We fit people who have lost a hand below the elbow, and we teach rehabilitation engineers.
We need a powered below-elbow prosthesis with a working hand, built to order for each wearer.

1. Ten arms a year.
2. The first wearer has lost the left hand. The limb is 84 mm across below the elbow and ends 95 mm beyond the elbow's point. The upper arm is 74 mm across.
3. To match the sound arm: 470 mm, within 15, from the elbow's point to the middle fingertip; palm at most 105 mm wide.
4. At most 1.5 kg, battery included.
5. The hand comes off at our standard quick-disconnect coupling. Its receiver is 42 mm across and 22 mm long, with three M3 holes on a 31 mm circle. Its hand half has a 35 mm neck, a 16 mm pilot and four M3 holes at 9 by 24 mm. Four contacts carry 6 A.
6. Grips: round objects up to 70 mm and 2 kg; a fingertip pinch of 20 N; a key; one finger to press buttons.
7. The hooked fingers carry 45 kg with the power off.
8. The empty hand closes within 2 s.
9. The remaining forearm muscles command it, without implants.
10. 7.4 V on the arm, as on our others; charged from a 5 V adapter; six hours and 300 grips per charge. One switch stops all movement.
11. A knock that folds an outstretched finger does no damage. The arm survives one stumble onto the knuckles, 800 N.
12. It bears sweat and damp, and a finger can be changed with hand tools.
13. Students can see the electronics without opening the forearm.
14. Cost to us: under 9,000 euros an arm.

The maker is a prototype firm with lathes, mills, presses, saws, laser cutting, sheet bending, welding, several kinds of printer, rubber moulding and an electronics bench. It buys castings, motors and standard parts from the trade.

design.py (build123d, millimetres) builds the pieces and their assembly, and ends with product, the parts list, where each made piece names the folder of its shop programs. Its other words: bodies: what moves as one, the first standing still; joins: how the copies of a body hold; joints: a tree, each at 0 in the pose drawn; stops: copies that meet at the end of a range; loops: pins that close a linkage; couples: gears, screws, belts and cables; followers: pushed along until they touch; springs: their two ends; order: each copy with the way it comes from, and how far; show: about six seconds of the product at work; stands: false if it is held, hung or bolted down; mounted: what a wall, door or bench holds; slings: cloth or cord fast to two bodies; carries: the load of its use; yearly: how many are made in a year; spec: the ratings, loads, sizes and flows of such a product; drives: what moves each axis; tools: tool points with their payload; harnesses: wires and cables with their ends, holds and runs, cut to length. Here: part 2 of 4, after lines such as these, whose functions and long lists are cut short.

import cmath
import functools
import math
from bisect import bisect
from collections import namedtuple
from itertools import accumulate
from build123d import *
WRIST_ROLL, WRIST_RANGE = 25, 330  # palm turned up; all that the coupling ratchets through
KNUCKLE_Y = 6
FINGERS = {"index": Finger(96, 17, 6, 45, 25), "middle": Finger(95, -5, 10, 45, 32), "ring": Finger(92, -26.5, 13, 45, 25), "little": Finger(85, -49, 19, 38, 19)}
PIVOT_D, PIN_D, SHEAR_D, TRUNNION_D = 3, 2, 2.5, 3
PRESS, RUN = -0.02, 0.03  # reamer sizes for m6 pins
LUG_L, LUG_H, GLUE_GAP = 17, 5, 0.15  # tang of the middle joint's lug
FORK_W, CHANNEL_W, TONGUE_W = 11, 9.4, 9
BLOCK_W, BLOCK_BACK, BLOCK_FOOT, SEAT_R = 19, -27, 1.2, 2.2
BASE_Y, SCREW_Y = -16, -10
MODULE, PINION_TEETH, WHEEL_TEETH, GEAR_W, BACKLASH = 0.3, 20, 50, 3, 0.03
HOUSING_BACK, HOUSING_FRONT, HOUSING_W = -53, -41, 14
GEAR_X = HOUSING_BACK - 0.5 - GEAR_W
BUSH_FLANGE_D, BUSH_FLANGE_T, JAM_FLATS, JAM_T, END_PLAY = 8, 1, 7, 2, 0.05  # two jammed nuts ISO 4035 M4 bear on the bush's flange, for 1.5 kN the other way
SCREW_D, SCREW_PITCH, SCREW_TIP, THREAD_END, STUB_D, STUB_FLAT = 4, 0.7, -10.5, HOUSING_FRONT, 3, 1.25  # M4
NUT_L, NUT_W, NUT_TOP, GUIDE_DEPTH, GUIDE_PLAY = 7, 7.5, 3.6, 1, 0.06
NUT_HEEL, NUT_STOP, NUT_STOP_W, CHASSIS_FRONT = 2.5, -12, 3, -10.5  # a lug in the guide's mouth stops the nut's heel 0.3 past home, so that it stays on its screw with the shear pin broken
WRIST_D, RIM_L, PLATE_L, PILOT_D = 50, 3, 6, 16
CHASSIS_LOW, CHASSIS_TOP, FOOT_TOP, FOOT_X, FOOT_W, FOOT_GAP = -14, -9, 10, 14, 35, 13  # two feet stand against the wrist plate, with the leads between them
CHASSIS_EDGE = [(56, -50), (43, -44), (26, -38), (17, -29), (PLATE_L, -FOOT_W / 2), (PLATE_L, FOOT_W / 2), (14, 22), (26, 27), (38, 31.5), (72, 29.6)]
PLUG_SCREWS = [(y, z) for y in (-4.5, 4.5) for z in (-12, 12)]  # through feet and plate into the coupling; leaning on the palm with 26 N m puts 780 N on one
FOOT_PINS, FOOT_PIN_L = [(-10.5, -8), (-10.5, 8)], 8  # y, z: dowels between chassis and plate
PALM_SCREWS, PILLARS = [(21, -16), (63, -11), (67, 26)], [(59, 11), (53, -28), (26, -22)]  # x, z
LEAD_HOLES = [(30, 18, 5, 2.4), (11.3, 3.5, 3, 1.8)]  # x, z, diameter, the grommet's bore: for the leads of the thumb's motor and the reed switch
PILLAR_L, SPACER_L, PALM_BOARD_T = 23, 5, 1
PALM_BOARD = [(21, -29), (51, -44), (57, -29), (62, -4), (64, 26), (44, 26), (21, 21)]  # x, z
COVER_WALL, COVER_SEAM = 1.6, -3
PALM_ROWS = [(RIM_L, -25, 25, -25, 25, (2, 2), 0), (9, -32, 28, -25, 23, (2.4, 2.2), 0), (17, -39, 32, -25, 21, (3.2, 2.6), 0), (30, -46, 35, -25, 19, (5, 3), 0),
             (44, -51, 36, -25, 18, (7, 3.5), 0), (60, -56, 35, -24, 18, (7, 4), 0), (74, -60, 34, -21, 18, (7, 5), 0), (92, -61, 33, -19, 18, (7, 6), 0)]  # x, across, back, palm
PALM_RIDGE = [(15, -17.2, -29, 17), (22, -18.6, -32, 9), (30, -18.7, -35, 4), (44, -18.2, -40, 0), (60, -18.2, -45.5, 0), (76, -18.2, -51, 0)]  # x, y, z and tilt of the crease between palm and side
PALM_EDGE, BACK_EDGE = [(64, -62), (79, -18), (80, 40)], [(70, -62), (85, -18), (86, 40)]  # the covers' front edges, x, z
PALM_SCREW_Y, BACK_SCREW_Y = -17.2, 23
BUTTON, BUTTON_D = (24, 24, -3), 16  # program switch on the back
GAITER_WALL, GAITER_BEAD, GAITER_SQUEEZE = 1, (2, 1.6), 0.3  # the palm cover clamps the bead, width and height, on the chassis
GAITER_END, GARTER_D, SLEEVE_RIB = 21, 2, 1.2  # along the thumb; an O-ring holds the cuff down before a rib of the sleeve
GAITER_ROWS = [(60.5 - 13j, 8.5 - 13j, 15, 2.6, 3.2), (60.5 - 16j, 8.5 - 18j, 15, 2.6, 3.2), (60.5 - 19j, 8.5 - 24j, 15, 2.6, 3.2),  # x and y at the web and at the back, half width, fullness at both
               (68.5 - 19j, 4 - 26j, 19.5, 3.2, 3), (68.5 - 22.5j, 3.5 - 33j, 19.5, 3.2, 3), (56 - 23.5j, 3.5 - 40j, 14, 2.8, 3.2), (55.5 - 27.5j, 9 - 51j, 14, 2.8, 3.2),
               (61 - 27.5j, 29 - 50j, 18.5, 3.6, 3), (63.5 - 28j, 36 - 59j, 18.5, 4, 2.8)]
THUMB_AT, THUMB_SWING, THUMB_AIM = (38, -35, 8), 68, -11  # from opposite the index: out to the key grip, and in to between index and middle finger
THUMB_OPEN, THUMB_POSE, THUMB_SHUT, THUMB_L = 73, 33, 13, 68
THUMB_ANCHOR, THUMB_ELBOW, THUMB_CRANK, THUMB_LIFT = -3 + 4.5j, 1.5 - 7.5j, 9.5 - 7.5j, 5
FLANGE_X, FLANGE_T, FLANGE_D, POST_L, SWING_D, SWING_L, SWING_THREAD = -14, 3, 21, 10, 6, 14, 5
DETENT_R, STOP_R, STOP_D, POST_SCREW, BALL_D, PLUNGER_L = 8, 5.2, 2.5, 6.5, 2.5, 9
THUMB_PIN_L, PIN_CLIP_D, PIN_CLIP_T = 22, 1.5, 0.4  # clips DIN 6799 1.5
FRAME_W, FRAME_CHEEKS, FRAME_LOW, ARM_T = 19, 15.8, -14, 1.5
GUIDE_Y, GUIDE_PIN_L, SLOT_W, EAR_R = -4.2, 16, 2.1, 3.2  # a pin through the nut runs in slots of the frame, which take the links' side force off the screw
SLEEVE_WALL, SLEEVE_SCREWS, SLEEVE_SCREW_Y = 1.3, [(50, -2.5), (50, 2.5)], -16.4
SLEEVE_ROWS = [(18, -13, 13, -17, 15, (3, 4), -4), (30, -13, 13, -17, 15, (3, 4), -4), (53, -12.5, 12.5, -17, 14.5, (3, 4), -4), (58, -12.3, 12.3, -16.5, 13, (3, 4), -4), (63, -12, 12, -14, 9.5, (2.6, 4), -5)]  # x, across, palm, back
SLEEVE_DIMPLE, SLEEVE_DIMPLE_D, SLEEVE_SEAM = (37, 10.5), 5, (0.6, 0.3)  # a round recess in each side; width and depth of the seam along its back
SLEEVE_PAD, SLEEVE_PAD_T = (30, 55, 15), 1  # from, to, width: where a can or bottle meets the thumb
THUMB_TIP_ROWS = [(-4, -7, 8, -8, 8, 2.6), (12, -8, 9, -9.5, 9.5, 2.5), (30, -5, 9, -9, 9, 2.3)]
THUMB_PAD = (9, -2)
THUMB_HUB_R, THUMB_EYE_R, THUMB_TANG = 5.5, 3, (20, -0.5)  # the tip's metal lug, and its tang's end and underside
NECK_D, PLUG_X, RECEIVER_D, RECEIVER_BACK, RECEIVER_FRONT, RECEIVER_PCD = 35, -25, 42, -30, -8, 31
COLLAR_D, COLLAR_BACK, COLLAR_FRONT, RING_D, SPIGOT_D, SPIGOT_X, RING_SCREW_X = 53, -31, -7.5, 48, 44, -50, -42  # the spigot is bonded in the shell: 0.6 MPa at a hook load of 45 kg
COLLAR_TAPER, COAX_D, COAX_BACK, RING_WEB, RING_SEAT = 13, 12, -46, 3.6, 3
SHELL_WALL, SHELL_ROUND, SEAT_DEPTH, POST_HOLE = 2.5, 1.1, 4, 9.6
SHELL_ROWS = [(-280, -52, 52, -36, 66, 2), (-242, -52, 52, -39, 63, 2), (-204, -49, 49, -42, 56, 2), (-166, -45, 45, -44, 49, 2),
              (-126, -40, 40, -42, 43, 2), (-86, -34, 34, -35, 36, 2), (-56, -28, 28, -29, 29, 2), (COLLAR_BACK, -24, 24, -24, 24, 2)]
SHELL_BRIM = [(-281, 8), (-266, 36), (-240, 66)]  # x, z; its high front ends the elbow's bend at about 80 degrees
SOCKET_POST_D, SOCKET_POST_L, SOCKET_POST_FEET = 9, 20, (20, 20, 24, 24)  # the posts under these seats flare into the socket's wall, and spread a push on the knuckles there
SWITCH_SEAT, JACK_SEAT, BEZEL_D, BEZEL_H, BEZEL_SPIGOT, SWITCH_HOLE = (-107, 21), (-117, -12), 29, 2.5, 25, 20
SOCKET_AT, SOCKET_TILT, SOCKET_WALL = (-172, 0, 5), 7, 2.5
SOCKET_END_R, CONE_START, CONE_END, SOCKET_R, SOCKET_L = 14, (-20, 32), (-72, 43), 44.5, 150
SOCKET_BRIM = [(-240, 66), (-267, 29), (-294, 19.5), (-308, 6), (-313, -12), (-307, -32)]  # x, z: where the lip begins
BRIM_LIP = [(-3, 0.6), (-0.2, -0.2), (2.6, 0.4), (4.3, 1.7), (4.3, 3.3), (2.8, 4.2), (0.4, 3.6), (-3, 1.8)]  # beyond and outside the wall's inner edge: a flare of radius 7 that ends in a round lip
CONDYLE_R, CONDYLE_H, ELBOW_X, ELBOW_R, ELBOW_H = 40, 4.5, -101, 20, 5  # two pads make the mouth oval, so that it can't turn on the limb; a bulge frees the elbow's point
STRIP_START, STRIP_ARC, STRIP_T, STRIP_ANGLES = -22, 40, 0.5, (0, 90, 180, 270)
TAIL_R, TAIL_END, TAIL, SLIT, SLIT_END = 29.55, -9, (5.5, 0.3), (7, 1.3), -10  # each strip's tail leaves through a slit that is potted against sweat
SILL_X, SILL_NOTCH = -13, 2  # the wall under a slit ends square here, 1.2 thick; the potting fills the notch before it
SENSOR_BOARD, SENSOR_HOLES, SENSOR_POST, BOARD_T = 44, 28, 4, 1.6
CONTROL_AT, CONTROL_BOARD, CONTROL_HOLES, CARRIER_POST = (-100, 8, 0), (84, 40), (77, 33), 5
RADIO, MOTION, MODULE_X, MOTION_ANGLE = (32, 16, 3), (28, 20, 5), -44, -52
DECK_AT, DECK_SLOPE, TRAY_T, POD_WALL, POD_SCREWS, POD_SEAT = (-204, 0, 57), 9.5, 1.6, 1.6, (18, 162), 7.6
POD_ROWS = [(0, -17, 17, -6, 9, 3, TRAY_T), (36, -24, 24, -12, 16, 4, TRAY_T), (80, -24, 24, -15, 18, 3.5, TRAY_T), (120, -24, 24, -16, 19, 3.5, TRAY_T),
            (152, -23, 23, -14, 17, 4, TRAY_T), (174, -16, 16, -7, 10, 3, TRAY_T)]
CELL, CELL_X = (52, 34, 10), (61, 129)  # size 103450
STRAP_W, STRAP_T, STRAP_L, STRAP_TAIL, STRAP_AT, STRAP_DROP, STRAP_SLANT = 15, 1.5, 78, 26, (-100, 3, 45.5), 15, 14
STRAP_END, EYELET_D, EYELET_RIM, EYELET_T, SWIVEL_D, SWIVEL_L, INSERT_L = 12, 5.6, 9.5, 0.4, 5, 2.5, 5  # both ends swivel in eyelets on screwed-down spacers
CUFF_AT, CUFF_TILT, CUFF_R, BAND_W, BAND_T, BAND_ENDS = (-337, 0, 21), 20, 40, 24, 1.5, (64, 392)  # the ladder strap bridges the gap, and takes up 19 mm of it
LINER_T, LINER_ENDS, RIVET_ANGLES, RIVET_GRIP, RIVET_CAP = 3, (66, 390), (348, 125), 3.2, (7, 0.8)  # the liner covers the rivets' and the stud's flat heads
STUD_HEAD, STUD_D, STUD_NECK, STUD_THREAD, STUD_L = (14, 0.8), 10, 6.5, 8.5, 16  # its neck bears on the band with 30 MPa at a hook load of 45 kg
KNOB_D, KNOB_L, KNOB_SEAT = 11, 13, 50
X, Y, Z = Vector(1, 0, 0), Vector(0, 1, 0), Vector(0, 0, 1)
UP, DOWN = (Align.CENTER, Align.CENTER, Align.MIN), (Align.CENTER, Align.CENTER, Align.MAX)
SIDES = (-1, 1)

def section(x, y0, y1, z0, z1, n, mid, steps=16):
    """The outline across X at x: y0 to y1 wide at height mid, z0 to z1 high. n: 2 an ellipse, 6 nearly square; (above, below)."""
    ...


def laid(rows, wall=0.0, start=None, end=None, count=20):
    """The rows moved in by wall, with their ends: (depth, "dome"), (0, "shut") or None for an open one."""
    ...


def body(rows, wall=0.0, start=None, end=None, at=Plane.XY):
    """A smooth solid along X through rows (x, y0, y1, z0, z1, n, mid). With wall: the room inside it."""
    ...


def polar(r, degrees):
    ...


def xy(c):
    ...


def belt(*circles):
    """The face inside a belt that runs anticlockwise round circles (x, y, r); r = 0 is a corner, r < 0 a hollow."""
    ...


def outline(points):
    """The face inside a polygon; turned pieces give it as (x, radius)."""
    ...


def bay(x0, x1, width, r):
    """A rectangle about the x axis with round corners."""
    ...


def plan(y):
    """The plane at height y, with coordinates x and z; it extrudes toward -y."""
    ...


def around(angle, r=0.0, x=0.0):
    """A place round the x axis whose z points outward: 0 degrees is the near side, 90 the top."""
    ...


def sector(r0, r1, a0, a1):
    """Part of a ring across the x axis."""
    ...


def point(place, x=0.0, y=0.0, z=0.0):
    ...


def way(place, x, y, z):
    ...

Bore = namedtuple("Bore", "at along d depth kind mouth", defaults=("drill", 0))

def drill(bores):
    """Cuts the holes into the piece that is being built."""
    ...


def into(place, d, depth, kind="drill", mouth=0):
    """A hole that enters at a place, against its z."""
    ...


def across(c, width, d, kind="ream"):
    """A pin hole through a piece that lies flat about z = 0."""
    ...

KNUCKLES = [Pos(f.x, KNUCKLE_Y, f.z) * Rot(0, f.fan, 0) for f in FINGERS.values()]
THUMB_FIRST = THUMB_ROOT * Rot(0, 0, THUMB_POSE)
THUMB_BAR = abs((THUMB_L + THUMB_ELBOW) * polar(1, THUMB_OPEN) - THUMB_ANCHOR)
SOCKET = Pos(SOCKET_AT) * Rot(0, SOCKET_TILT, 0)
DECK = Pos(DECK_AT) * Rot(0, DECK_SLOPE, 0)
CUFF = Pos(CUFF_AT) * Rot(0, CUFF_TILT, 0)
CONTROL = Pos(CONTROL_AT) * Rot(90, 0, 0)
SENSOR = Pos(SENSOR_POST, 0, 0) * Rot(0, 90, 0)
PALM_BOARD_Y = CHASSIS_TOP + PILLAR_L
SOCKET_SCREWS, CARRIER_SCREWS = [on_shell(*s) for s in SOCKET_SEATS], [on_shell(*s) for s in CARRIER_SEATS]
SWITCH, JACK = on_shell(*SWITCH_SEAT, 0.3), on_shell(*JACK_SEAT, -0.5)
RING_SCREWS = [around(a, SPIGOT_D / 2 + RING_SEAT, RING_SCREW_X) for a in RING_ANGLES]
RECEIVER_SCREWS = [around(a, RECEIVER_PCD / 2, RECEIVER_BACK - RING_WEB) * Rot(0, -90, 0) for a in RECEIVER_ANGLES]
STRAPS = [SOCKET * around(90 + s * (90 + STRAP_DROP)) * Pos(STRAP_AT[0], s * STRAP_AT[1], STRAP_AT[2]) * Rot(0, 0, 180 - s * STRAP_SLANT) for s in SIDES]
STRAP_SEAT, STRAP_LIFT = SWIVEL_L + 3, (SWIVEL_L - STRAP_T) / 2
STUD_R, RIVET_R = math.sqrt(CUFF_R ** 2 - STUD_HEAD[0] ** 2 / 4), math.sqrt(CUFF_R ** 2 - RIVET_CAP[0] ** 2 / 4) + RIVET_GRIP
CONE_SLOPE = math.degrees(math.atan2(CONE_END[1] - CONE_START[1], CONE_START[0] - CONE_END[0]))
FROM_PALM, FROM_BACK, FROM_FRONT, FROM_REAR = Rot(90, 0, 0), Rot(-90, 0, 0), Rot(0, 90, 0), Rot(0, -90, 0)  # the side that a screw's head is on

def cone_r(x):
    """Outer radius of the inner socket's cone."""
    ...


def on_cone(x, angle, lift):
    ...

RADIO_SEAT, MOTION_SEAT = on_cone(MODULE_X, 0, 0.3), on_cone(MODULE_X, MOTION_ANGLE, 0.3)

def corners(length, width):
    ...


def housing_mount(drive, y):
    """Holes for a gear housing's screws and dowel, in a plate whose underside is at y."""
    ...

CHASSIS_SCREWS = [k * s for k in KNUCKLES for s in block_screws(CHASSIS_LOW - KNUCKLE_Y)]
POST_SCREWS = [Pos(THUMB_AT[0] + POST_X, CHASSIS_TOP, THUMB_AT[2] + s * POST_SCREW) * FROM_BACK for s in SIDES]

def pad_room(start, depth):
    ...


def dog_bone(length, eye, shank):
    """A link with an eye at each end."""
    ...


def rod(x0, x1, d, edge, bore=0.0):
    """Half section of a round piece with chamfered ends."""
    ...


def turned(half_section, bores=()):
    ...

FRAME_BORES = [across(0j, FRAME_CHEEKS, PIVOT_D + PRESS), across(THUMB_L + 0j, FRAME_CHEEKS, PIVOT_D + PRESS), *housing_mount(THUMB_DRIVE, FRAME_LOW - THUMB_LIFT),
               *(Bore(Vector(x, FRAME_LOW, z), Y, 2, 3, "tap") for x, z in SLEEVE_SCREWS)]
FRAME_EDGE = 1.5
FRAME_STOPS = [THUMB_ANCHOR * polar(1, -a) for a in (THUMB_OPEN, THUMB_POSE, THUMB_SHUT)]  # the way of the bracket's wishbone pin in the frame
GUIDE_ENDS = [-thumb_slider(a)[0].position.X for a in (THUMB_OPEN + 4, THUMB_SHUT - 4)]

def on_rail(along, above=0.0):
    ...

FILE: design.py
def make_thumb_frame():
    floor = BASE_Y + THUMB_LIFT
    with BuildPart() as frame:
        extrude(belt((0, 0, 4), (12, FRAME_LOW, 0), (56.5, FRAME_LOW + 6, 6), (64.7, -6.6, -2.2), (THUMB_L, 0, 4.4), (62, 0.4, 4), (*on_rail(0, 2.2), -2.2), (*on_rail(-32, -4), 4), (15, 6, -8),
                     *((*xy(c), EAR_R) for c in FRAME_STOPS[::2])), FRAME_W / 2, both=True)
        with BuildSketch():
            SlotArc(Edge.make_three_point_arc(*map(xy, FRAME_STOPS)), SLOT_W)  # its ends stop the thumb, open and shut
            with Locations((sum(GUIDE_ENDS) / 2, THUMB_LIFT + SCREW_Y + GUIDE_Y)):
                SlotCenterToCenter(GUIDE_ENDS[1] - GUIDE_ENDS[0], SLOT_W)
        extrude(amount=FRAME_W, both=True, mode=Mode.SUBTRACT)
        for s in SIDES:  # room for the wishbone's arms, and the edges under the sleeve
            extrude(Pos(0, 0, s * FRAME_CHEEKS / 2) * outline([(-9, FRAME_LOW), (4, FRAME_LOW), on_rail(-46), on_rail(3), (75, FRAME_LOW), (75, 10), (-9, 10)]), 2, dir=Z * s, mode=Mode.SUBTRACT)
            extrude(Plane.YZ * outline([(FRAME_LOW, s * FRAME_W / 2), (FRAME_LOW + FRAME_EDGE, s * FRAME_W / 2), (FRAME_LOW, s * (FRAME_W / 2 - FRAME_EDGE))]), 70, mode=Mode.SUBTRACT)
        extrude(plan(floor) * bay(-10, 80, FORK_W, 0), -20, mode=Mode.SUBTRACT)
        extrude(plan(floor) * bay(38.5, 58.5, HOUSING_W + 0.06, 2.2), -20, mode=Mode.SUBTRACT)  # seat of the gear housing
        extrude(plan(floor) * bay(51.5, 58.5, FRAME_CHEEKS + 0.2, 2.2), -20, mode=Mode.SUBTRACT)  # room for the wheel
        extrude(plan(floor) * bay(0, 38, NUT_W + GUIDE_PLAY, 2.2), GUIDE_DEPTH, mode=Mode.SUBTRACT)  # guide of the nut
        extrude(plan(floor) * bay(-10, 14, FORK_W, 2.2), 5, mode=Mode.SUBTRACT)
        extrude(plan(floor) * bay(52.7, 57.3, 13, 2.2), 5, mode=Mode.SUBTRACT)  # window for the wheel
        drill(FRAME_BORES)
    return frame.part


ARM_BORES = [Bore(Vector(x, 0, ARM_T), -Z, PIN_D + RUN, ARM_T, "ream") for x in (0, THUMB_BAR)]
ARM_GAP = FRAME_CHEEKS + 0.2
PIN_CLIP_Z = ARM_GAP / 2 + ARM_T + 0.03 + PIN_CLIP_T / 2


def make_thumb_pin():
    half = rod(-THUMB_PIN_L / 2, THUMB_PIN_L / 2, PIN_D, 0.2)
    grooves = [(s * PIN_CLIP_Z + side * (PIN_CLIP_T + 0.05) / 2, d / 2) for s in SIDES for side, d in ((-1, PIN_D), (-1, PIN_CLIP_D), (1, PIN_CLIP_D), (1, PIN_D))]
    return turned(half[:2] + grooves + half[2:])


def make_thumb_wishbone_arm():
    with BuildPart() as arm:
        extrude(dog_bone(THUMB_BAR, 2.5, 4), ARM_T)
        drill(ARM_BORES)
    return arm.part


ON_BACK = Plane((0, 0, 0), X, Y)  # rows whose height is y


def make_thumb_sleeve():
    with BuildPart() as sleeve:
        extrude(plan(0) * bay(SLEEVE_PAD[0] - 3, THUMB_L, SLEEVE_SEAM[0], 0), -20)
        with Locations(SLEEVE_DIMPLE):
            Cylinder(SLEEVE_DIMPLE_D / 2, 30)
        add(body(SLEEVE_ROWS, SLEEVE_SEAM[1], at=ON_BACK), mode=Mode.SUBTRACT)
        marks = sleeve.part
        add(body(SLEEVE_ROWS, at=ON_BACK), mode=Mode.REPLACE)
        add(marks, mode=Mode.SUBTRACT)
        add(round_sleeve(SLEEVE_ROWS[0][0], GAITER_END - GAITER_WALL, SLEEVE_RIB))  # rib for the gaiter
        add(body(SLEEVE_ROWS, SLEEVE_WALL, at=ON_BACK), mode=Mode.SUBTRACT)
        extrude(plan(FRAME_LOW) * bay(GAITER_END, SLEEVE_PAD[1], SLEEVE_PAD[2], 1), 2.1)  # bed that the frame lies on
        extrude(plan(SLEEVE_SCREW_Y) * bay(SLEEVE_PAD[0] - 0.5, THUMB_L, 30, 0), 2, mode=Mode.SUBTRACT)  # land for the pad
        drill([Bore(Vector(x, SLEEVE_SCREW_Y, z), along, d, 3, "drill", mouth) for x, z in SLEEVE_SCREWS for along, d, mouth in ((Y, 2.3, 4.5), (-Y, 4.7, 0))])
    return sleeve.part


def make_sleeve_pad():
    with BuildPart() as pad:
        extrude(bay(*SLEEVE_PAD, 3), SLEEVE_PAD_T)
        drill([into(Pos(x, z, SLEEVE_PAD_T), 3.5, SLEEVE_PAD_T) for x, z in SLEEVE_SCREWS])
    return pad.part


@functools.cache
def thumb_tip_skin():
    return body(THUMB_TIP_ROWS, start=(6, "dome"), end=(9, "dome"))


THUMB_LUG_W = FORK_W - 0.4
THUMB_LUG_BORES = [across(0j, THUMB_LUG_W, PIVOT_D + RUN), across(THUMB_ELBOW, THUMB_LUG_W, PIN_D + RUN)]


def thumb_lug_outline(gap=0.0):
    """Hub, wishbone eye and tang; with a gap, the pocket whose floor the tang stands on."""
    (end, low), r = THUMB_TANG, 3.2
    return belt((0, 0, THUMB_HUB_R + gap), (*xy(THUMB_ELBOW), THUMB_EYE_R + gap), (8.5, low - r, gap - r), (end - 2 - gap, low + 2, 2 + gap), (end - 2 - gap, THUMB_HUB_R - 2, 2 + gap))


def make_thumb_lug():
    with BuildPart() as lug:
        extrude(thumb_lug_outline(), THUMB_LUG_W / 2, both=True)
        drill(THUMB_LUG_BORES)
    return lug.part


def make_thumb_tip():
    with BuildPart() as tip:
        add(thumb_tip_skin())
        extrude(pad_room(*THUMB_PAD), 12, both=True, mode=Mode.SUBTRACT)
        extrude(belt((-10, -14, 0), (4.8, -14, 0), (0, 0, 4.8), (-10, 4.8, 0)), 12, both=True, mode=Mode.SUBTRACT)  # sweep of the frame's ears
        split(bisect_by=Plane.YZ.offset(1))
        extrude(thumb_lug_outline(GLUE_GAP), THUMB_LUG_W / 2 + GLUE_GAP, both=True, mode=Mode.SUBTRACT)
    return tip.part


def make_thumb_pad():
    with BuildPart() as pad:
        add(thumb_tip_skin())
        extrude(pad_room(*THUMB_PAD), 12, both=True, mode=Mode.INTERSECT)
    return pad.part


def make_shoulder_screw():
    r, top = SWING_THREAD / 2, -SWING_L - 4.5
    with BuildPart() as screw:
        revolve(outline([(6, 0), (6, r - 0.5), (5.5, r), (1, r), (1, r - 0.6), (0, r - 0.6), (0, SWING_D / 2), (-SWING_L, SWING_D / 2), (-SWING_L, 5), (top + 0.4, 5), (top, 4.6), (top, 0)]), Axis.X)
        with BuildSketch(Plane.YZ.offset(top)):
            RegularPolygon(1.5, 6, major_radius=False)
        extrude(amount=2.5, mode=Mode.SUBTRACT)
    return screw.part


def make_plunger():
    with BuildPart() as plunger:
        revolve(outline([(-PLUNGER_L, 0), (-PLUNGER_L, 2), (-0.3, 2), (0, 1.7), (0, 1.23), (-0.15, 1.23), (-0.15, 1.3), (-5.5, 1.3), (-5.5, 0)]), Axis.X)
        with Locations((-PLUNGER_L, 0, 0)):
            Box(1.4, 0.6, 5, mode=Mode.SUBTRACT)
    return plunger.part


def make_plunger_ball():
    with BuildPart() as ball:
        Sphere(BALL_D / 2)
    return ball.part


def make_reed_switch():
    return turned(rod(-POST_L, -0.2, 3, 0.3))


# ================================================================ palm
WRIST_PLATE = [(0, PILOT_D / 2 + 0.5), (0, WRIST_D / 2 - 0.5), (0.5, WRIST_D / 2), (RIM_L, WRIST_D / 2), (RIM_L, 22), (PLATE_L - 0.5, 22), (PLATE_L, 21.5), (PLATE_L, PILOT_D / 2 + 0.5),
               (PLATE_L - 0.5, PILOT_D / 2), (0.5, PILOT_D / 2)]
PLATE_BORES = [*(Bore(Vector(PLATE_L, y, z), -X, PIVOT_D + RUN, PLATE_L, "ream", PIVOT_D + 0.6) for y, z in FOOT_PINS), *(Bore(Vector(PLATE_L, y, z), -X, 3.4, PLATE_L) for y, z in PLUG_SCREWS)]


def make_wrist_plate():
    return turned(WRIST_PLATE, PLATE_BORES)


CHASSIS_T = CHASSIS_TOP - CHASSIS_LOW
FOOT_BORES = [*(Bore(Vector(FOOT_X, y, z), -X, 3.4, FOOT_X - PLATE_L, "drill", 6.8) for y, z in PLUG_SCREWS),
              *(Bore(Vector(PLATE_L, y, z), X, PIVOT_D + PRESS, FOOT_PIN_L / 2 + 1, "blind ream", PIVOT_D + 0.4) for y, z in FOOT_PINS)]
CHASSIS_BORES = [*(into(s, 2.2, CHASSIS_T, "drill", 4.5) for s in CHASSIS_SCREWS), *(b for k in KNUCKLES for b in housing_mount(k, CHASSIS_LOW - KNUCKLE_Y)),
                 *(Bore(point(s, z=-CHASSIS_T), Y, 3.2, CHASSIS_T) for s in POST_SCREWS),
                 *(Bore(Vector(x, CHASSIS_LOW, z), Y, 2, CHASSIS_T, "tap", 2.3) for x, z in PALM_SCREWS + PILLARS),
                 *(Bore(Vector(x, CHASSIS_LOW, z), Y, d, CHASSIS_T, "drill", d + 0.4) for x, z, d, _ in LEAD_HOLES)]


def make_chassis():
    seat = KNUCKLE_Y + BASE_Y
    front = [point(k, CHASSIS_FRONT, 0, s * 10.5) for k in KNUCKLES for s in (1, -1)]
    with BuildPart() as chassis:
        extrude(plan(CHASSIS_TOP) * outline(CHASSIS_EDGE + [(p.X, p.Z) for p in front]), CHASSIS_T)
        for s in SIDES:
            extrude(plan(FOOT_TOP) * Pos(0, s * (FOOT_W + FOOT_GAP) / 4) * bay(PLATE_L, FOOT_X, (FOOT_W - FOOT_GAP) / 2, 0), FOOT_TOP - CHASSIS_TOP)
        for name, knuckle in zip(FINGERS, KNUCKLES):
            top = knuckle * plan(CHASSIS_TOP - KNUCKLE_Y).location
            run_out = 2 * SEAT_R if name == "index" else 0  # this seat is open at the side, where the palm cover leaves no room for a rim
            extrude(top * Pos(0, run_out / 2) * bay(BLOCK_BACK, 0, BLOCK_W + 0.06 + run_out, SEAT_R), CHASSIS_TOP - seat, mode=Mode.SUBTRACT)  # seat and shoulder of the knuckle block
            extrude(top * bay(GEAR_X - 1, HOUSING_FRONT + 2.2, HOUSING_W + 0.06, 2.2), CHASSIS_TOP - seat, mode=Mode.SUBTRACT)  # seat of the gear housing
            extrude(top * (bay(HOUSING_FRONT + 1, 0, NUT_W + GUIDE_PLAY, 2.2) - bay(NUT_STOP, 1, NUT_STOP_W, 0)), CHASSIS_TOP - seat + GUIDE_DEPTH, mode=Mode.SUBTRACT)  # guide that keeps the nut from turning, and its stop
            extrude(top * bay(GEAR_X - 1, HOUSING_BACK + 0.5, HOUSING_W + 0.06, 2.2), CHASSIS_TOP - seat + 2.4, mode=Mode.SUBTRACT)  # well for the wheel
        drill(CHASSIS_BORES + FOOT_BORES)
    return chassis.part


GROMMETS = [Pos(x, CHASSIS_LOW, z) * Rot(0, 0, 90) for x, z, *_ in LEAD_HOLES]


def make_grommet(hole=LEAD_HOLES[0]):
    d, bore = hole[2:]
    half = [(-1.2, bore / 2), (-1.2, 0.56 * d), (0, 0.68 * d), (0, d / 2)]
    return turned(half + [(CHASSIS_T - x, r) for x, r in half[::-1]])


def make_small_grommet():
    return make_grommet(LEAD_HOLES[1])


@functools.cache
def palm_skin(wall=0.0):
    return body(PALM_ROWS, wall, at=Plane.XZ)


def cover_plan(edge):
    """All that lies behind a cover's front edge."""
    back = [edge[2], (0, edge[2][1]), (0, edge[0][1]), edge[0]]
    return plan(COVER_SEAM) * Face(Wire([Edge.make_three_point_arc(*edge), *(Edge.make_line(a, b) for a, b in zip(back, back[1:]))]))


def sunk_screw(at, along, depth):
    """Hole and recess for a countersunk M2 screw in a cover."""
    return [Bore(at, along, 2.3, depth, "drill", 4.5), Bore(at, -along, 4.7, 6)]


def make_palm_cover():
    with BuildPart() as cover:
        add(palm_skin(COVER_WALL))
        extrude(Pos(0, GAITER_SQUEEZE - GAITER_BEAD[1]) * gaiter_neck(GAITER_BEAD[0] - 0.2), 15, dir=-Y, mode=Mode.SUBTRACT)  # collar that clamps the gaiter's bead
        room = cover.part
        add(palm_skin(), mode=Mode.REPLACE)
        loft([Pos(x, y, z) * Rot(tilt, 0, 0) * (Plane.YZ * outline([(0, 0), (2.2, -5.5), (0.9, 14)])) for x, y, z, tilt in PALM_RIDGE])
        add(room, mode=Mode.SUBTRACT)
        extrude(cover_plan(PALM_EDGE), 30, mode=Mode.INTERSECT)
        for x, z in PALM_SCREWS:  # bosses
            with Locations(Pos(x, CHASSIS_LOW, z) * FROM_PALM):
                Cylinder(3.5, 3.4 if x > 40 else 5.2, align=UP)
            drill(sunk_screw(Vector(x, PALM_SCREW_Y, z), Y, 5))
        extrude(gaiter_neck(0.1), 15, dir=-Y, mode=Mode.SUBTRACT)
    return cover.part


def make_back_cover():
    low = PALM_BOARD_Y + PALM_BOARD_T + SPACER_L
    with BuildPart() as cover:
        add(palm_skin())
        add(palm_skin(COVER_WALL), mode=Mode.SUBTRACT)
        extrude(cover_plan(BACK_EDGE), -30, mode=Mode.INTERSECT)
        for x, z in PILLARS:  # bosses
            with Locations(Pos(x, low, z) * FROM_BACK):
                Cylinder(3.3, 3.4, align=UP)
            drill(sunk_screw(Vector(x, BACK_SCREW_Y, z), -Y, 4))
        with Locations(Pos(BUTTON) * FROM_BACK):  # seat of the program switch, and the hole for its leads
            Cylinder(BUTTON_D / 2 + 1.5, 1.6, align=DOWN)
            Cylinder(BUTTON_D / 2 + 0.2, 3, align=UP, mode=Mode.SUBTRACT)
            Cylinder(3, 6, mode=Mode.SUBTRACT)
    return cover.part


def make_program_switch():
    with BuildPart() as switch:
        Cylinder(BUTTON_D / 2, 0.8, align=UP)
        Cylinder(5, 1.5, align=UP)
        fillet(switch.edges().group_by(Axis.Z)[-1], 0.6)
    return switch.part


def gaiter_ring(row, count=32):
    """Points round a section through the middle of the gaiter's wall."""
    web, back, half, at_web, at_back = row
    points = []
    for turn in (polar(1, 180 + 360 * k / count) for k in range(count)):
        n = at_back + (at_web - at_back) * (1 + turn.real) / 2
        turn /= (abs(turn.real) ** n + abs(turn.imag) ** n) ** (1 / n)
        points.append(Vector(*xy(back + (web - back) * (1 + turn.real) / 2), THUMB_AT[2] + half * turn.imag))
    return points


def gaiter_neck(more):
    """The outline of the gaiter's neck on the chassis, larger by more."""
    (web, back, half, *fullness), more = GAITER_ROWS[0], more + GAITER_WALL / 2
    return Face(Wire([Edge.make_spline(gaiter_ring((complex(web.real + more, CHASSIS_LOW), complex(back.real - more, CHASSIS_LOW), half + more, *fullness)), periodic=True)]))


@functools.cache
def gaiter_skin(side):
    """A pleated boot that bends from the palm to the thumb: side 1 is its outside, -1 the room in it."""
    half, palm, back = (v + s * (SLEEVE_RIB + 1.1 * GAITER_WALL) for v, s in zip(SLEEVE_ROWS[0][2:5], (1, -1, 1)))
    on_thumb = lambda x, y: complex(*tuple(point(THUMB_FIRST, GAITER_END + x, y))[:2])
    rows = GAITER_ROWS + [(on_thumb(x, palm), on_thumb(2 * x, back), half, 4.5, 2.8) for x in (-1.5, 0)]
    for _ in range(2):  # rounds the pleats
        rows = [rows[0], *([a + (b - a) * t for a, b in zip(p, q)] for p, q in zip(rows, rows[1:]) for t in (0.25, 0.75)), rows[-1]]
    rings, grid = [gaiter_ring(row) for row in rows], []
    for before, ring, after in zip(rings[:1] + rings, rings, rings[1:] + rings[-1:]):
        outward = [(a - b).cross(p - q).normalized() for a, b, p, q in zip(before, after, ring[1:], ring[-1:] + ring)]
        grid.append([p + n * side * GAITER_WALL / 2 for p, n in zip(ring, outward)][:len(ring) // 2 + 1])
    near, middle = Face.make_surface_from_array_of_points(grid, 0.02), Plane.XY.offset(THUMB_AT[2])
    boot = Solid(Shell([near, near.mirror(middle), *(Face(Wire([e, e.mirror(middle)])) for e in near.edges().sort_by(Axis.Z)[:2])]))
    return boot if side > 0 else boot.split(Plane(THUMB_FIRST * Pos(GAITER_END - GAITER_WALL, 0) * FROM_REAR))


def round_sleeve(x0, x1, more):
    """A length of the thumb sleeve's outside, larger by more."""
    return body([(x, *(v + s * more for v, s in zip(SLEEVE_ROWS[0][1:5], SIDES * 2)), *SLEEVE_ROWS[0][5:]) for x in (x0, x1)], at=ON_BACK)


def gaiter_outside():
    """Bead, boot, cuff and lip, before they are hollowed."""
    lip = GAITER_END + GARTER_D + 0.2
    with BuildPart() as outside:
        add(gaiter_skin(1))
        split(bisect_by=plan(CHASSIS_LOW - GAITER_BEAD[1] / 2))
        extrude(gaiter_neck(GAITER_BEAD[0]), GAITER_BEAD[1], dir=-Y)
        add(THUMB_FIRST * round_sleeve(GAITER_END - GAITER_WALL / 2, lip + GAITER_WALL / 2, GAITER_WALL))
        add(THUMB_FIRST * round_sleeve(lip, lip + 1.5 * GAITER_WALL, GAITER_WALL + GARTER_D / 2))
    return outside.part


def make_gaiter():
    """Soft silicone, 30 Shore A. It comes off with its O-ring rolled away and the palm's screws slackened."""
    with BuildPart() as gaiter:
        add(gaiter_outside())
        for room in (gaiter_skin(-1), THUMB_FIRST * round_sleeve(GAITER_END - 1.5 * GAITER_WALL, GAITER_END + 6, 0)):
            add(room, mode=Mode.SUBTRACT)
    return gaiter.part


def make_garter():  # O-ring, as stretched round the cuff
    more = GAITER_WALL + GARTER_D / 2 - GAITER_SQUEEZE / 2
    _, *sizes, n, mid = SLEEVE_ROWS[0]
    ring = ON_BACK * section(GAITER_END + GARTER_D / 2 + 0.1, *(v + s * more for v, s in zip(sizes, SIDES * 2)), n, mid)
    path = Edge.make_spline([ring @ (k / 40) for k in range(40)], periodic=True)
    with BuildPart() as garter:
        with BuildSketch(Plane(path @ 0, z_dir=path % 0)):
            Circle(GARTER_D / 2)
        sweep(path=path)
    return garter.part


def board(edge, holes, d, thickness):
    with BuildPart() as plate:
        with BuildSketch() as sketch:
            add(edge)
            fillet(sketch.vertices(), 2)
            with Locations(*holes):
                Circle(d / 2, mode=Mode.SUBTRACT)
        extrude(amount=thickness)
    return plate.part


def make_palm_board():
    return board(outline((x, -z) for x, z in PALM_BOARD), [(x, -z) for x, z in PILLARS], 2.2, PALM_BOARD_T)


# ================================================================ wrist
BALL_ROW, LUG_R = (-17, 17.2), 10


def make_wrist_plug():
    r = NECK_D / 2
    with BuildPart() as plug:
        revolve(outline([(PLUG_X + 0.1, COAX_D / 2), (PLUG_X + 0.1, r - 1), (PLUG_X + 1, r), (-3, r), (-3, r - 0.6), (-2, r - 0.6), (-2, r), (0, r), (0, PILOT_D / 2 - 0.02), (RIM_L, PILOT_D / 2 - 0.02), (RIM_L, COAX_D / 2)]), Axis.X)
        with Locations(Plane.YZ.offset(BALL_ROW[0])), PolarLocations(BALL_ROW[1], 18, 10):
            Sphere(1.5)
        with Locations(around(90, LUG_R, PLUG_X) * FROM_FRONT):  # lug that meets the lock ring at either end
            Cylinder(1.5, 3.6)
        drill([Bore(Vector(0, y, z), -X, 3, 7, "seat") for y, z in PLUG_SCREWS])
    return plug.part


def make_wrist_receiver():  # drawn locked, in one with its lock ring; forced past either end, the ring frees the balls and the hand pulls off
    r = NECK_D / 2 + 0.04
    with BuildPart() as receiver:
        revolve(outline([(RECEIVER_BACK, COAX_D / 2), (RECEIVER_BACK, RECEIVER_D / 2 - 0.6), (RECEIVER_BACK + 0.6, RECEIVER_D / 2 - 0.02), (RECEIVER_FRONT, RECEIVER_D / 2 - 0.02), (RECEIVER_FRONT, r + 0.5),
                         (RECEIVER_FRONT - 0.5, r), (PLUG_X, r), (PLUG_X, COAX_D / 2)]), Axis.X)
        with Locations(Plane.YZ.offset(BALL_ROW[0])):
            Torus(BALL_ROW[1], 1.55, mode=Mode.SUBTRACT)
        with BuildSketch(Plane.YZ.offset(PLUG_X)):
            SlotArc(Edge.make_three_point_arc(*(xy(polar(LUG_R, 90 + k * WRIST_RANGE / 2)) for k in (-1, 0, 1))), 3.06)
        extrude(amount=-2, mode=Mode.SUBTRACT)
        drill([into(s * Pos(0, 0, -RING_WEB), 3, 5, "tap") for s in RECEIVER_SCREWS])
    return receiver.part


def make_coaxial_plug():
    return turned([(COAX_BACK, 0), (COAX_BACK, 10), (COAX_BACK + 1, 11), (RECEIVER_BACK, 11), (RECEIVER_BACK, COAX_D / 2), (PLUG_X, COAX_D / 2), (PLUG_X, 3), (-18, 3), (-18, 2), (-11, 2), (-10, 1), (-10, 0)])


def make_coaxial_socket():
    return turned([(PLUG_X + 0.5, 3.03), (PLUG_X + 0.5, COAX_D / 2 + 0.025), (RIM_L, COAX_D / 2 + 0.025), (RIM_L, 0), (-9, 0), (-9, 2.03), (-17.5, 2.03), (-17.5, 3.03)])


WRIST_RING = [(SPIGOT_X, 19), (SPIGOT_X, SPIGOT_D / 2 - 0.8), (SPIGOT_X + 0.8, SPIGOT_D / 2), (COLLAR_BACK, SPIGOT_D / 2), (COLLAR_BACK, RING_D / 2 - 0.3), (COLLAR_BACK + 0.3, RING_D / 2), (RECEIVER_FRONT - 0.3, RING_D / 2),
              (RECEIVER_FRONT, RING_D / 2 - 0.3), (RECEIVER_FRONT, RECEIVER_D / 2 + 0.5), (RECEIVER_FRONT - 0.5, RECEIVER_D / 2), (RECEIVER_BACK, RECEIVER_D / 2), (RECEIVER_BACK, 11.5), (RECEIVER_BACK - RING_WEB, 11.5), (RECEIVER_BACK - RING_WEB, 19)]
RING_BORES = [*(into(s * Pos(0, 0, -RING_SEAT), 3, 3.4, "tap") for s in RING_SCREWS), *(into(s, 3.4, RING_WEB) for s in RECEIVER_SCREWS)]


def make_wrist_ring():
    return turned(WRIST_RING, RING_BORES)


COLLAR = [(COLLAR_BACK, RING_D / 2 + 0.05), (COLLAR_BACK, COLLAR_D / 2 - 1), (COLLAR_BACK + COLLAR_TAPER, COLLAR_D / 2), (COLLAR_FRONT - 1, COLLAR_D / 2), (COLLAR_FRONT, COLLAR_D / 2 - 1),
          (COLLAR_FRONT, RING_D / 2 + 0.35), (COLLAR_FRONT - 0.3, RING_D / 2 + 0.05)]


def make_collar():
    return turned(COLLAR)


# ================================================================ forearm
def behind(brim):
    """All that lies on the elbow's side of a trim line."""
    low, high = sorted((brim[0], brim[-1]), key=lambda p: p[1])
    rest = [high, (high[0], 90), (-350, 90), (-350, low[1]), low]
    return plan(60) * Face(Wire([Edge.make_spline([Vector(p) for p in brim]), *(Edge.make_line(a, b) for a, b in zip(rest, rest[1:]))]))

def make_outer_shell():
    with BuildPart() as shell:
        add(body(SHELL_ROWS))
        extrude(DECK * belt((18, 0, 10), (48, -9, 10), (136, -9, 10), (162, 0, 8), (136, 9, 10), (48, 9, 10)), -14)  # deck under the battery
        add(body(SHELL_ROWS, SHELL_WALL), mode=Mode.SUBTRACT)
        extrude(behind(SHELL_BRIM), 120, dir=-Y, mode=Mode.SUBTRACT)
        fillet([e for e in shell.edges() if e.center().X < SHELL_BRIM[-1][0] and e.length > 3 * SHELL_WALL], SHELL_ROUND)
        revolve(outline([(SPIGOT_X - 5, 26.6), (SPIGOT_X, 21), (COLLAR_BACK, 21), (COLLAR_BACK, 23.2), (SPIGOT_X - 5, 27.2)]), Axis.X)  # thick sleeve round the spigot
        drill([Bore(X * COLLAR_BACK, -X, SPIGOT_D + 0.2, COLLAR_BACK - SPIGOT_X + 5, "drill", SPIGOT_D + 1)])
        extrude(DECK * Pos(0, 0, 1) * bay(42, 142, 32, 7), -20, mode=Mode.SUBTRACT)  # hatch
        with Locations(*SOCKET_SCREWS, *CARRIER_SCREWS):
            Cylinder(4.5, SEAT_DEPTH, align=DOWN)
        for s in CARRIER_SCREWS:  # cradles that stop the carrier's legs over their holes
            revolve(s * Plane.YZ.location * outline([(4, -1.5), (6.5, -1.5), (6.5, -SEAT_DEPTH - 3), (4.7, -SEAT_DEPTH - 3), (4.7, -SEAT_DEPTH), (4, -SEAT_DEPTH)]), Axis(s.position, way(s, 0, 0, -1)), 180)
        with Locations(*(s * Pos(0, 0, STRAP_SEAT) for s in STRAPS)):
            Cylinder(4.5, STRAP_SEAT - SWIVEL_L, align=DOWN)
        with Locations(*(DECK * Pos(x, 0, -1) for x in POD_SCREWS[:1])):
            Cylinder(4.5, 5, align=DOWN)
        with Locations(SWITCH):
            Cylinder(BEZEL_D / 2 + 0.5, 5, align=DOWN)
        with Locations(JACK * Pos(0, 0, -1)):
            Cylinder(8, 2.5, align=DOWN)
        seats = [*SOCKET_SCREWS, *CARRIER_SCREWS, *RING_SCREWS, *(s * Pos(0, 0, STRAP_SEAT) for s in STRAPS)]
        drill([b for s in seats for b in (into(s, 3.4, 5), into(s * Pos(0, 0, 4), 6.5, 4))])
        drill([into(SWITCH, BEZEL_SPIGOT + 0.2, 8), into(JACK, 8.3, 5), into(JACK * Pos(0, 0, 2), 11, 2), *(into(DECK * Pos(x, 0, 0), 4.1, 5, "seat") for x in POD_SCREWS)])
    return shell.part


def socket_section(wall):
    """Half section of the inner socket's outside, or of the room in it."""
    end, start, stop, full = (-wall, SOCKET_END_R), (CONE_START[0], CONE_START[1] - wall), (CONE_END[0], CONE_END[1] - wall), (CONE_END[0] - 14, SOCKET_R - wall)
    slope = Vector(*xy(polar(1, 180 - CONE_SLOPE)))
    rest = [full, (-SOCKET_L - wall, full[1]), (-SOCKET_L - wall, 0), (-wall, 0), end]
    return Face(Wire([Edge.make_spline([Vector(end), Vector(start)], [Y, slope]), Edge.make_line(start, stop), Edge.make_spline([Vector(stop), Vector(full)], [slope, -X]),
                      *(Edge.make_line(a, b) for a, b in zip(rest, rest[1:]))]))


def socket_lip():
    """The near half of the flared and rounded brim."""
    room, outside = (Solid.revolve(Rot(90, 0, 0) * socket_section(wall), angle, Axis.X) for wall, angle in ((SOCKET_WALL, 180), (0, 360)))
    mouth = (room - Solid.extrude(SOCKET.inverse() * behind(SOCKET_BRIM), Y * -120)).faces().filter_by(GeomType.EXTRUSION)[0]
    edge = Wire([e for e in mouth.edges() if e.center().Y < -1])
    points = [edge @ (k / 30) for k in range(31)][::1 if (edge @ 0).Z < 0 else -1]
    profile, sections = Wire([Edge.make_spline([Vector(p) for p in BRIM_LIP]), Edge.make_line(BRIM_LIP[-1], BRIM_LIP[0])]), []
    for p, ahead in zip(points, [-Y, *(b - a for a, b in zip(points, points[2:])), Y]):
        outward = outside.shell().closest_points(p)[0] - p
        sections.append(Plane(p, outward.cross(ahead), ahead) * profile)
    return Solid.make_loft(sections)


def sill_notch():
    """Outline of the notch in a slit's floor, before the square end of its sill."""
    return Pos(0, 0, TAIL_R - SLIT[1] / 2) * bay(STRIP_START, SILL_X, SLIT[0], 0)


def make_inner_socket():
    own = SOCKET.inverse()
    posts, studs = [own * s * Pos(0, 0, -SEAT_DEPTH) for s in SOCKET_SCREWS], [SENSOR * c for c in corners(SENSOR_HOLES, SENSOR_HOLES)]
    elbow = Pos(ELBOW_X, 0, ELBOW_R - ELBOW_H - SOCKET_R) * FROM_REAR
    slits, behind_mouth = [around(angle, TAIL_R, SLIT_END) for angle in STRIP_ANGLES], (Align.MAX, Align.CENTER, Align.CENTER)
    with BuildPart() as room:
        revolve(Rot(90, 0, 0) * socket_section(SOCKET_WALL), Axis.X)
        with Locations(elbow):
            Sphere(ELBOW_R - SOCKET_WALL)
        with Locations(*(own * s * Pos(0, 0, SOCKET_R - SOCKET_WALL - CONDYLE_H + CONDYLE_R - STRAP_AT[2]) * FROM_REAR for s in STRAPS)):
            Sphere(CONDYLE_R, mode=Mode.SUBTRACT)
    with BuildPart() as socket:
        revolve(Rot(90, 0, 0) * socket_section(0), Axis.X)
        with Locations(elbow):
            Sphere(ELBOW_R)
        for post, foot in zip(posts, SOCKET_POST_FEET):
            with Locations(post):
                Cone(foot / 2, SOCKET_POST_D / 2, SOCKET_POST_L, align=DOWN)
        with Locations(*studs):
            Cylinder(2.8, 8, align=DOWN)
        with Locations(*(own * s for s in STRAPS)):
            Cylinder(6, 3, align=DOWN)
        for seat, size in ((RADIO_SEAT, RADIO), (MOTION_SEAT, MOTION)):
            with Locations(seat):
                Box(size[0], size[1], 2.4, align=DOWN)
        with Locations(*slits):
            Box(10, SLIT[0] + 3, SLIT[1] + 3, align=behind_mouth)
        add(room.part, mode=Mode.SUBTRACT)
        extrude(own * behind(SOCKET_BRIM), 120, dir=-Y, mode=Mode.SUBTRACT)
        add([lip := socket_lip(), lip.mirror(Plane.XZ)])
        with Locations(*slits):
            Box(SLIT_END - STRIP_START, *SLIT, align=behind_mouth, mode=Mode.SUBTRACT)
        for angle in STRIP_ANGLES:
            extrude(around(angle) * sill_notch(), -SILL_NOTCH, mode=Mode.SUBTRACT)
        drill([*(into(p, 2.3, POST_HOLE, "seat") for p in posts), *(into(s, 1.9, 5.5, "seat") for s in studs), *(into(own * s, 4, INSERT_L + 1, "seat") for s in STRAPS)])
    return socket.part


def make_sensor_strip():
    """Eight force-sensing cells under tapered buttons, on a film that lies in the cone."""
    ends = [(x, cone_r(x) - SOCKET_WALL - 0.03) for x in (STRIP_START, CONE_END[0])]
    with BuildPart() as strip:
        revolve(Rot(90 - STRIP_ARC / 2, 0, 0) * outline(ends + [(x, r - STRIP_T) for x, r in ends[::-1]]), Axis.X, STRIP_ARC)
        with Locations(*(on_cone(STRIP_START - 8 - 12 * k, 90 + s * STRIP_ARC / 4, -SOCKET_WALL - 0.4) for k in range(4) for s in SIDES)):
            Cone(2.5, 4, 1.2, align=DOWN)
        with Locations((TAIL_END, 0, TAIL_R)):
            Box(TAIL_END - STRIP_START + 1, *TAIL, align=(Align.MAX, Align.CENTER, Align.CENTER))
    return strip.part


def make_tail_seal():
    """Potting that fills a slit round the tail, and its notch flush with the socket's inside."""
    with BuildPart() as seal:
        extrude(sill_notch(), -SILL_NOTCH)
        revolve(socket_section(SOCKET_WALL), Axis.X, mode=Mode.SUBTRACT)
        with Locations((STRIP_START, 0, TAIL_R)):
            for size, mode in ((SLIT, Mode.ADD), (TAIL, Mode.SUBTRACT)):
                Box(SLIT_END - STRIP_START, *size, align=(Align.MIN, Align.CENTER, Align.CENTER), mode=mode)
    return seal.part


def make_sensor_board():
    half, cut = SENSOR_BOARD / 2, SENSOR_BOARD / 2 - 8
    return board(outline(xy(complex(half, s * cut) * 1j ** k) for k in range(4) for s in SIDES), corners(SENSOR_HOLES, SENSOR_HOLES), 2.7, BOARD_T)


def make_control_board():
    return board(bay(-CONTROL_BOARD[0] / 2, CONTROL_BOARD[0] / 2, CONTROL_BOARD[1], 0), corners(*CONTROL_HOLES), 2.7, BOARD_T)


def make_board_carrier():
    legs = [CONTROL.inverse() * s * Pos(0, 0, -SEAT_DEPTH) for s in CARRIER_SCREWS]
    with BuildPart() as carrier:
        with Locations(*legs):
            Cylinder(4.5, 26, align=DOWN)
        split(bisect_by=Plane.XY.offset(-CARRIER_POST - 1), keep=Keep.BOTTOM)
        with BuildSketch(Plane.XY.offset(-CARRIER_POST)):
            RectangleRounded(*CONTROL_BOARD, 3.5)
            with Locations((-5, 0)):
                RectangleRounded(24, 24, 4, mode=Mode.SUBTRACT)
        extrude(amount=-2)
        with Locations(*corners(*CONTROL_HOLES)):
            Cylinder(2.8, CARRIER_POST, align=DOWN)
        drill([*(into(c, 1.9, 5.8, "seat") for c in corners(*CONTROL_HOLES)), *(into(leg, 2.3, POST_HOLE, "seat") for leg in legs)])
    return carrier.part


def pod(wall=0.0):
    return body(POD_ROWS, wall, start=(0, "shut"), end=(0, "shut"))


def make_battery_cover():
    with BuildPart() as cover:
        add(pod(POD_WALL))
        with Locations(*((x, 0, 0) for x in POD_SCREWS)):
            Cylinder(5, 25, align=UP, mode=Mode.SUBTRACT)  # screw wells
        room = cover.part
        add(pod(), mode=Mode.REPLACE)
        add(room, mode=Mode.SUBTRACT)
        split(bisect_by=Plane.XY.offset(TRAY_T + 0.4))
        drill([into(Pos(x, 0, z), d, 20) for x in POD_SCREWS for z, d in ((POD_SEAT + 20, 6.5), (POD_SEAT, 3.4))])
    return cover.part


def make_battery_tray():
    rim = laid(POD_ROWS)
    sides = [Edge.make_spline([Vector(r[0], r[k]) for r in rim]) for k in (1, 2)]
    with BuildPart() as tray:
        extrude(Face(Wire([*sides, *(Edge.make_line(sides[0] @ t, sides[1] @ t) for t in (0, 1))])), TRAY_T + 0.4, dir=Z)
        with Locations(*((x, 0, TRAY_T) for x in CELL_X)):  # beds of the cells, and the way down for their plugs
            Box(CELL[0] + 1, CELL[1] + 1, 1, align=UP, mode=Mode.SUBTRACT)
        extrude(bay(sum(CELL_X) / 2 - 7, sum(CELL_X) / 2 + 7, 28, 3), 3, mode=Mode.SUBTRACT)
        drill([into(Pos(x, 0, 3), 3.4, 3) for x in POD_SCREWS])
    return tray.part


def brick(size, radius):
    with BuildPart() as block:
        Box(*size, align=UP)
        fillet(block.edges().filter_by(Axis.X), radius)
    return block.part


def make_cell():
    return brick(CELL, 3)


def make_motion_sensor():
    return brick(MOTION, 1.5)


def make_radio():
    with BuildPart() as radio:
        Box(RADIO[0], RADIO[1], 1.2, align=UP)
        with Locations((2, 0, 0)):
            Box(14, 12, RADIO[2], align=UP)  # screening can
        with Locations((RADIO[0] / 2 - 2, 0, 0)):
            Box(4, 8, RADIO[2], align=UP)
    return radio.part


BEZEL = [(-4, 11.3), (-4, BEZEL_SPIGOT / 2 - 0.3), (-3.7, BEZEL_SPIGOT / 2), (0, BEZEL_SPIGOT / 2), (0, BEZEL_D / 2), (BEZEL_H - 0.8, BEZEL_D / 2), (BEZEL_H, BEZEL_D / 2 - 0.8),
         (BEZEL_H, SWITCH_HOLE / 2 + 0.3), (BEZEL_H - 0.3, SWITCH_HOLE / 2), (0.5, SWITCH_HOLE / 2), (0.5, 11.3)]


def make_switch_bezel():
    return turned(BEZEL)


def make_main_switch():
    r = SWITCH_HOLE / 2 - 0.1
    with BuildPart() as switch:
        Cylinder(11.5, 2, align=UP)
        fillet(switch.edges().group_by(Axis.Z)[-1], 1)
        Cylinder(r, 14, align=DOWN)
        for s in SIDES:  # sprung wings
            extrude(Plane.XZ * outline([(s * (r - 1), -2), (s * (r + 0.5), -2), (s * (r - 0.5), -12), (s * (r - 1), -12)]), 2.5, both=True)
        Sphere(8.4, mode=Mode.SUBTRACT)
        with Locations(*((0, s * 3.5, -14) for s in SIDES)):
            Box(4.8, 0.8, 8, align=DOWN)
    return switch.part


def make_rocker():
    with BuildPart() as rocker:
        Sphere(8.3)
        extrude(Plane.YZ * outline([(-10, -4), (10, -4), (10, 5.4), (0, 1.8), (-10, 1.8)]), 10, both=True, mode=Mode.INTERSECT)
    return rocker.part


def make_charging_socket():
    with BuildPart() as jack:
        Cylinder(5, 2, align=UP)
        Cylinder(4, 8, align=DOWN)
        Cylinder(3.25, 13, align=DOWN)
        with Locations((0, 0, 2)):
            Cylinder(2.8, 11, align=DOWN, mode=Mode.SUBTRACT)
        with Locations((0, 0, 1)):
            Cylinder(1, 10, align=DOWN)
    return jack.part


# ================================================================ straps and cuff
def make_side_strap():
    with BuildPart() as strap:
        extrude(bay(-STRAP_TAIL, STRAP_L + STRAP_END, STRAP_W, 5), STRAP_T)
        drill([into(Pos(x, 0, STRAP_T), EYELET_D, STRAP_T) for x in (0, STRAP_L)])
    return strap.part


def make_eyelet():  # as set
    half = [(SWIVEL_D / 2 + 0.05, -EYELET_T), (EYELET_RIM / 2 - EYELET_T, -EYELET_T), (EYELET_RIM / 2, 0), (EYELET_D / 2, 0)]
    with BuildPart() as eyelet:
        revolve(Plane.XZ * outline(half + [(r, STRAP_T - z) for r, z in half[::-1]]), Axis.Z)
    return eyelet.part


BAND_HOLES = [(270, STUD_D + 0.3), *((angle, 3.2) for angle in RIVET_ANGLES)]


def make_cuff_band():
    with BuildPart() as band:
        extrude(sector(CUFF_R, CUFF_R + BAND_T, *BAND_ENDS), BAND_W / 2, both=True)
        drill([into(around(angle, CUFF_R + 3), d, 5) for angle, d in BAND_HOLES])
    return band.part


def make_cuff_liner():
    with BuildPart() as liner:
        extrude(sector(CUFF_R - LINER_T, CUFF_R, *LINER_ENDS), BAND_W / 2, both=True)
    return liner.part


def make_cuff_yoke():
    r, lugs = CUFF_R + BAND_T, [CUFF.inverse() * s * Pos(STRAP_L, 0, 0) for s in STRAPS]
    with BuildPart() as yoke:
        revolve(Rot(90, 0, 0) * belt((-29, r - 3, 0), (-14, r, 0), (22, r, 0), (15, KNOB_SEAT - 4, 6), (-3, KNOB_SEAT - 5, 6), (-29, r - 1, 0)), Axis.X)
        extrude(belt((-20, 0, 8), (-2, -27, 10), (12, -13, 9), (12, 13, 9), (-2, 27, 10)), -60, mode=Mode.INTERSECT)
        with Locations(*lugs):
            Cylinder(6, 12, align=DOWN)
        Cylinder(r, BAND_W + 4, rotation=(0, 90, 0), mode=Mode.SUBTRACT)
        split(bisect_by=Plane.XY.offset(-23), keep=Keep.BOTTOM)  # blunt tips
        drill([*(into(lug, 4, INSERT_L + 1, "seat") for lug in lugs), into(around(270, KNOB_SEAT), 4.4, 10), into(around(270, STUD_R + STUD_NECK + 0.5), STUD_D + 0.3, STUD_NECK),
               into(around(270, KNOB_SEAT + 4), KNOB_D + 1, 4)])
    return yoke.part


STUD = [(-STUD_HEAD[1], 0), (-STUD_HEAD[1], STUD_HEAD[0] / 2 - 0.5), (0.5 - STUD_HEAD[1], STUD_HEAD[0] / 2), (0, STUD_HEAD[0] / 2), (0, STUD_D / 2), (STUD_NECK - 0.5, STUD_D / 2), (STUD_NECK, STUD_D / 2 - 0.5),
        (STUD_NECK, 2), (STUD_L - 0.5, 2), (STUD_L, 1.5), (STUD_L, 0)]


def make_cuff_stud():
    return turned(STUD)


KNOB = rod(0, KNOB_L, KNOB_D, 0.8)
KNOB_BORES = [Bore(Vector(), X, 4, 7, "blind tap", 4.4)]


def make_cuff_knob():
    return turned(KNOB, KNOB_BORES)


BUCKLE_R = CUFF_R + BAND_T
LADDER_R, LADDER_T = BUCKLE_R + 2.4, 2.2  # the ladder runs over the buckle's floor and its sunk rivet


def rivet_seat(angle):
    return [into(around(angle, RIVET_R), 3.2, 3), into(around(angle, RIVET_R + 3), RIVET_CAP[0] + 0.4, 3)]


def make_buckle_frame():
    with BuildPart() as frame:
        extrude(sector(BUCKLE_R, BUCKLE_R + 8, -19, 32), 9, both=True)
        extrude(sector(LADDER_R, BUCKLE_R + 9, -25, 34), 7, both=True, mode=Mode.SUBTRACT)
        drill(rivet_seat(RIVET_ANGLES[0]))
    return frame.part


def make_buckle_lever():
    low = LADDER_R + LADDER_T + 0.3
    with BuildPart() as lever:
        extrude(sector(low, low + 3.5, -10, 36), 7, both=True)
        extrude(sector(low + 3.2, low + 5, -10, 0), 10, both=True)  # release tab
        extrude(sector(low, low + 2.5, 34, 52), 13, both=True)  # handle
        for s in SIDES:
            extrude(Pos(s * 5.5, 0, 0) * sector(low + 1.5, low + 4, 2, 30), 1.5, both=True, mode=Mode.SUBTRACT)
    return lever.part


def make_ladder_strap():
    with BuildPart() as ladder:
        extrude(sector(LADDER_R, LADDER_R + LADDER_T, -8, 68), 6.8, both=True)
        extrude(sector(BUCKLE_R, BUCKLE_R + 3.5, 60, 112), 11, both=True)  # pad
        extrude(sector(BUCKLE_R, LADDER_R, 110, 134), 7, both=True)
        with Locations(*(around(angle, LADDER_R + LADDER_T) for angle in range(-4, 60, 4))):
            Box(10, 1.4, 1.6, mode=Mode.SUBTRACT)  # teeth
        drill(rivet_seat(RIVET_ANGLES[1]))
    return ladder.part


# ================================================================ standard parts
def screw(head, d, length, key, top, deep):
    """head: its half outline as (radius, z), from the axis outward and down to the shank."""
    with BuildPart() as part:
        revolve(Plane.XZ * outline([*head, (d / 2, 0.1 * d - length), (0.4 * d, -length), (0, -length)]), Axis.Z)
        with BuildSketch(Plane.XY.offset(top)):
            RegularPolygon(key / 2, 6, major_radius=False)
        extrude(amount=-deep, mode=Mode.SUBTRACT)
    return part.part


def make_countersunk(d, length):  # ISO 10642
    return screw([(0, 0), (1.12 * d, 0), (d / 2, -0.62 * d)], d, length, {2: 1.3, 2.5: 1.5, 3: 2}[d], 0, 0.44 * d)


def make_cap_screw(length):  # ISO 4762 M3
    return screw([(0, 3), (2.5, 3), (2.75, 2.7), (2.75, 0), (1.5, 0)], 3, length, 2.5, 3, 1.6)


def make_button_screw(d, length):  # ISO 7380
    return screw([(0, 0.55 * d), (0.4 * d, 0.55 * d), (0.7 * d, 0.39 * d), (0.87 * d, 0.22 * d), (0.95 * d, 0.08 * d), (0.95 * d, 0), (d / 2, 0)], d, length, {3: 2, 4: 2.5}[d], 0.55 * d, 0.33 * d)


def make_tapping_screw(d, length):
    with BuildPart() as part:
        revolve(Plane.XZ * outline([(0, 0.83 * d), (0.62 * d, 0.83 * d), (0.95 * d, 0.48 * d), (0.95 * d, 0), (d / 2, 0), (d / 2, 0.8 * d - length), (0.1 * d, -length), (0, -length)]), Axis.Z)
        with Locations((0, 0, 0.83 * d)), PolarLocations(0, 2, 0, 180):
            Box(d, 0.22 * d, 0.9 * d, mode=Mode.SUBTRACT)  # cross recess
    return part.part


def make_dowel(d, length):
    with BuildPart() as pin:
        Cylinder(d / 2, length, align=UP)
        chamfer(pin.edges().filter_by(GeomType.CIRCLE), 0.1 * min(d, length))
    return pin.part


def make_ring(bore, d, z0, z1):  # washer or heat-set insert
    with BuildPart() as ring:
        revolve(Plane.XZ * outline([(bore / 2, z0), (d / 2, z0), (d / 2, z1), (bore / 2, z1)]), Axis.Z)
    return ring.part


def hexagon(flats, length, bore, depth, stud=0):
    with BuildPart() as part:
        with BuildSketch():
            RegularPolygon(flats / 2, 6, major_radius=False)
        extrude(amount=length)
        drill([into(Pos(0, 0, length), bore, depth, "seat")])
        if stud:
            Cylinder(bore / 2, stud, align=DOWN)
    return part.part


def make_standoff(length):  # M2, male and female
    return hexagon(4, length, 2, 3.5, 3)


def make_socket_nut():  # ISO 4035 M8x1
    return hexagon(13, 4, 8, 4)


def make_jam_nut():  # ISO 4035 M4
    return hexagon(JAM_FLATS, JAM_T, SCREW_D, JAM_T)


def make_rivet():
    dome = [(0, RIVET_CAP[1]), (RIVET_CAP[0] / 2 - 1, RIVET_CAP[1]), (RIVET_CAP[0] / 2, 0.3), (RIVET_CAP[0] / 2, 0), (1.5, 0)]
    with BuildPart() as rivet:
        revolve(Plane.XZ * outline(dome + [(r, -RIVET_GRIP - z) for r, z in dome[::-1]]), Axis.Z)
    return rivet.part


def pin_at(place, c, length):
    """The place of a dowel pin across a digit."""
    return place * Pos(*xy(c), -length / 2)


IN_MESH = Rot(180 / WHEEL_TEETH, 0, 0)
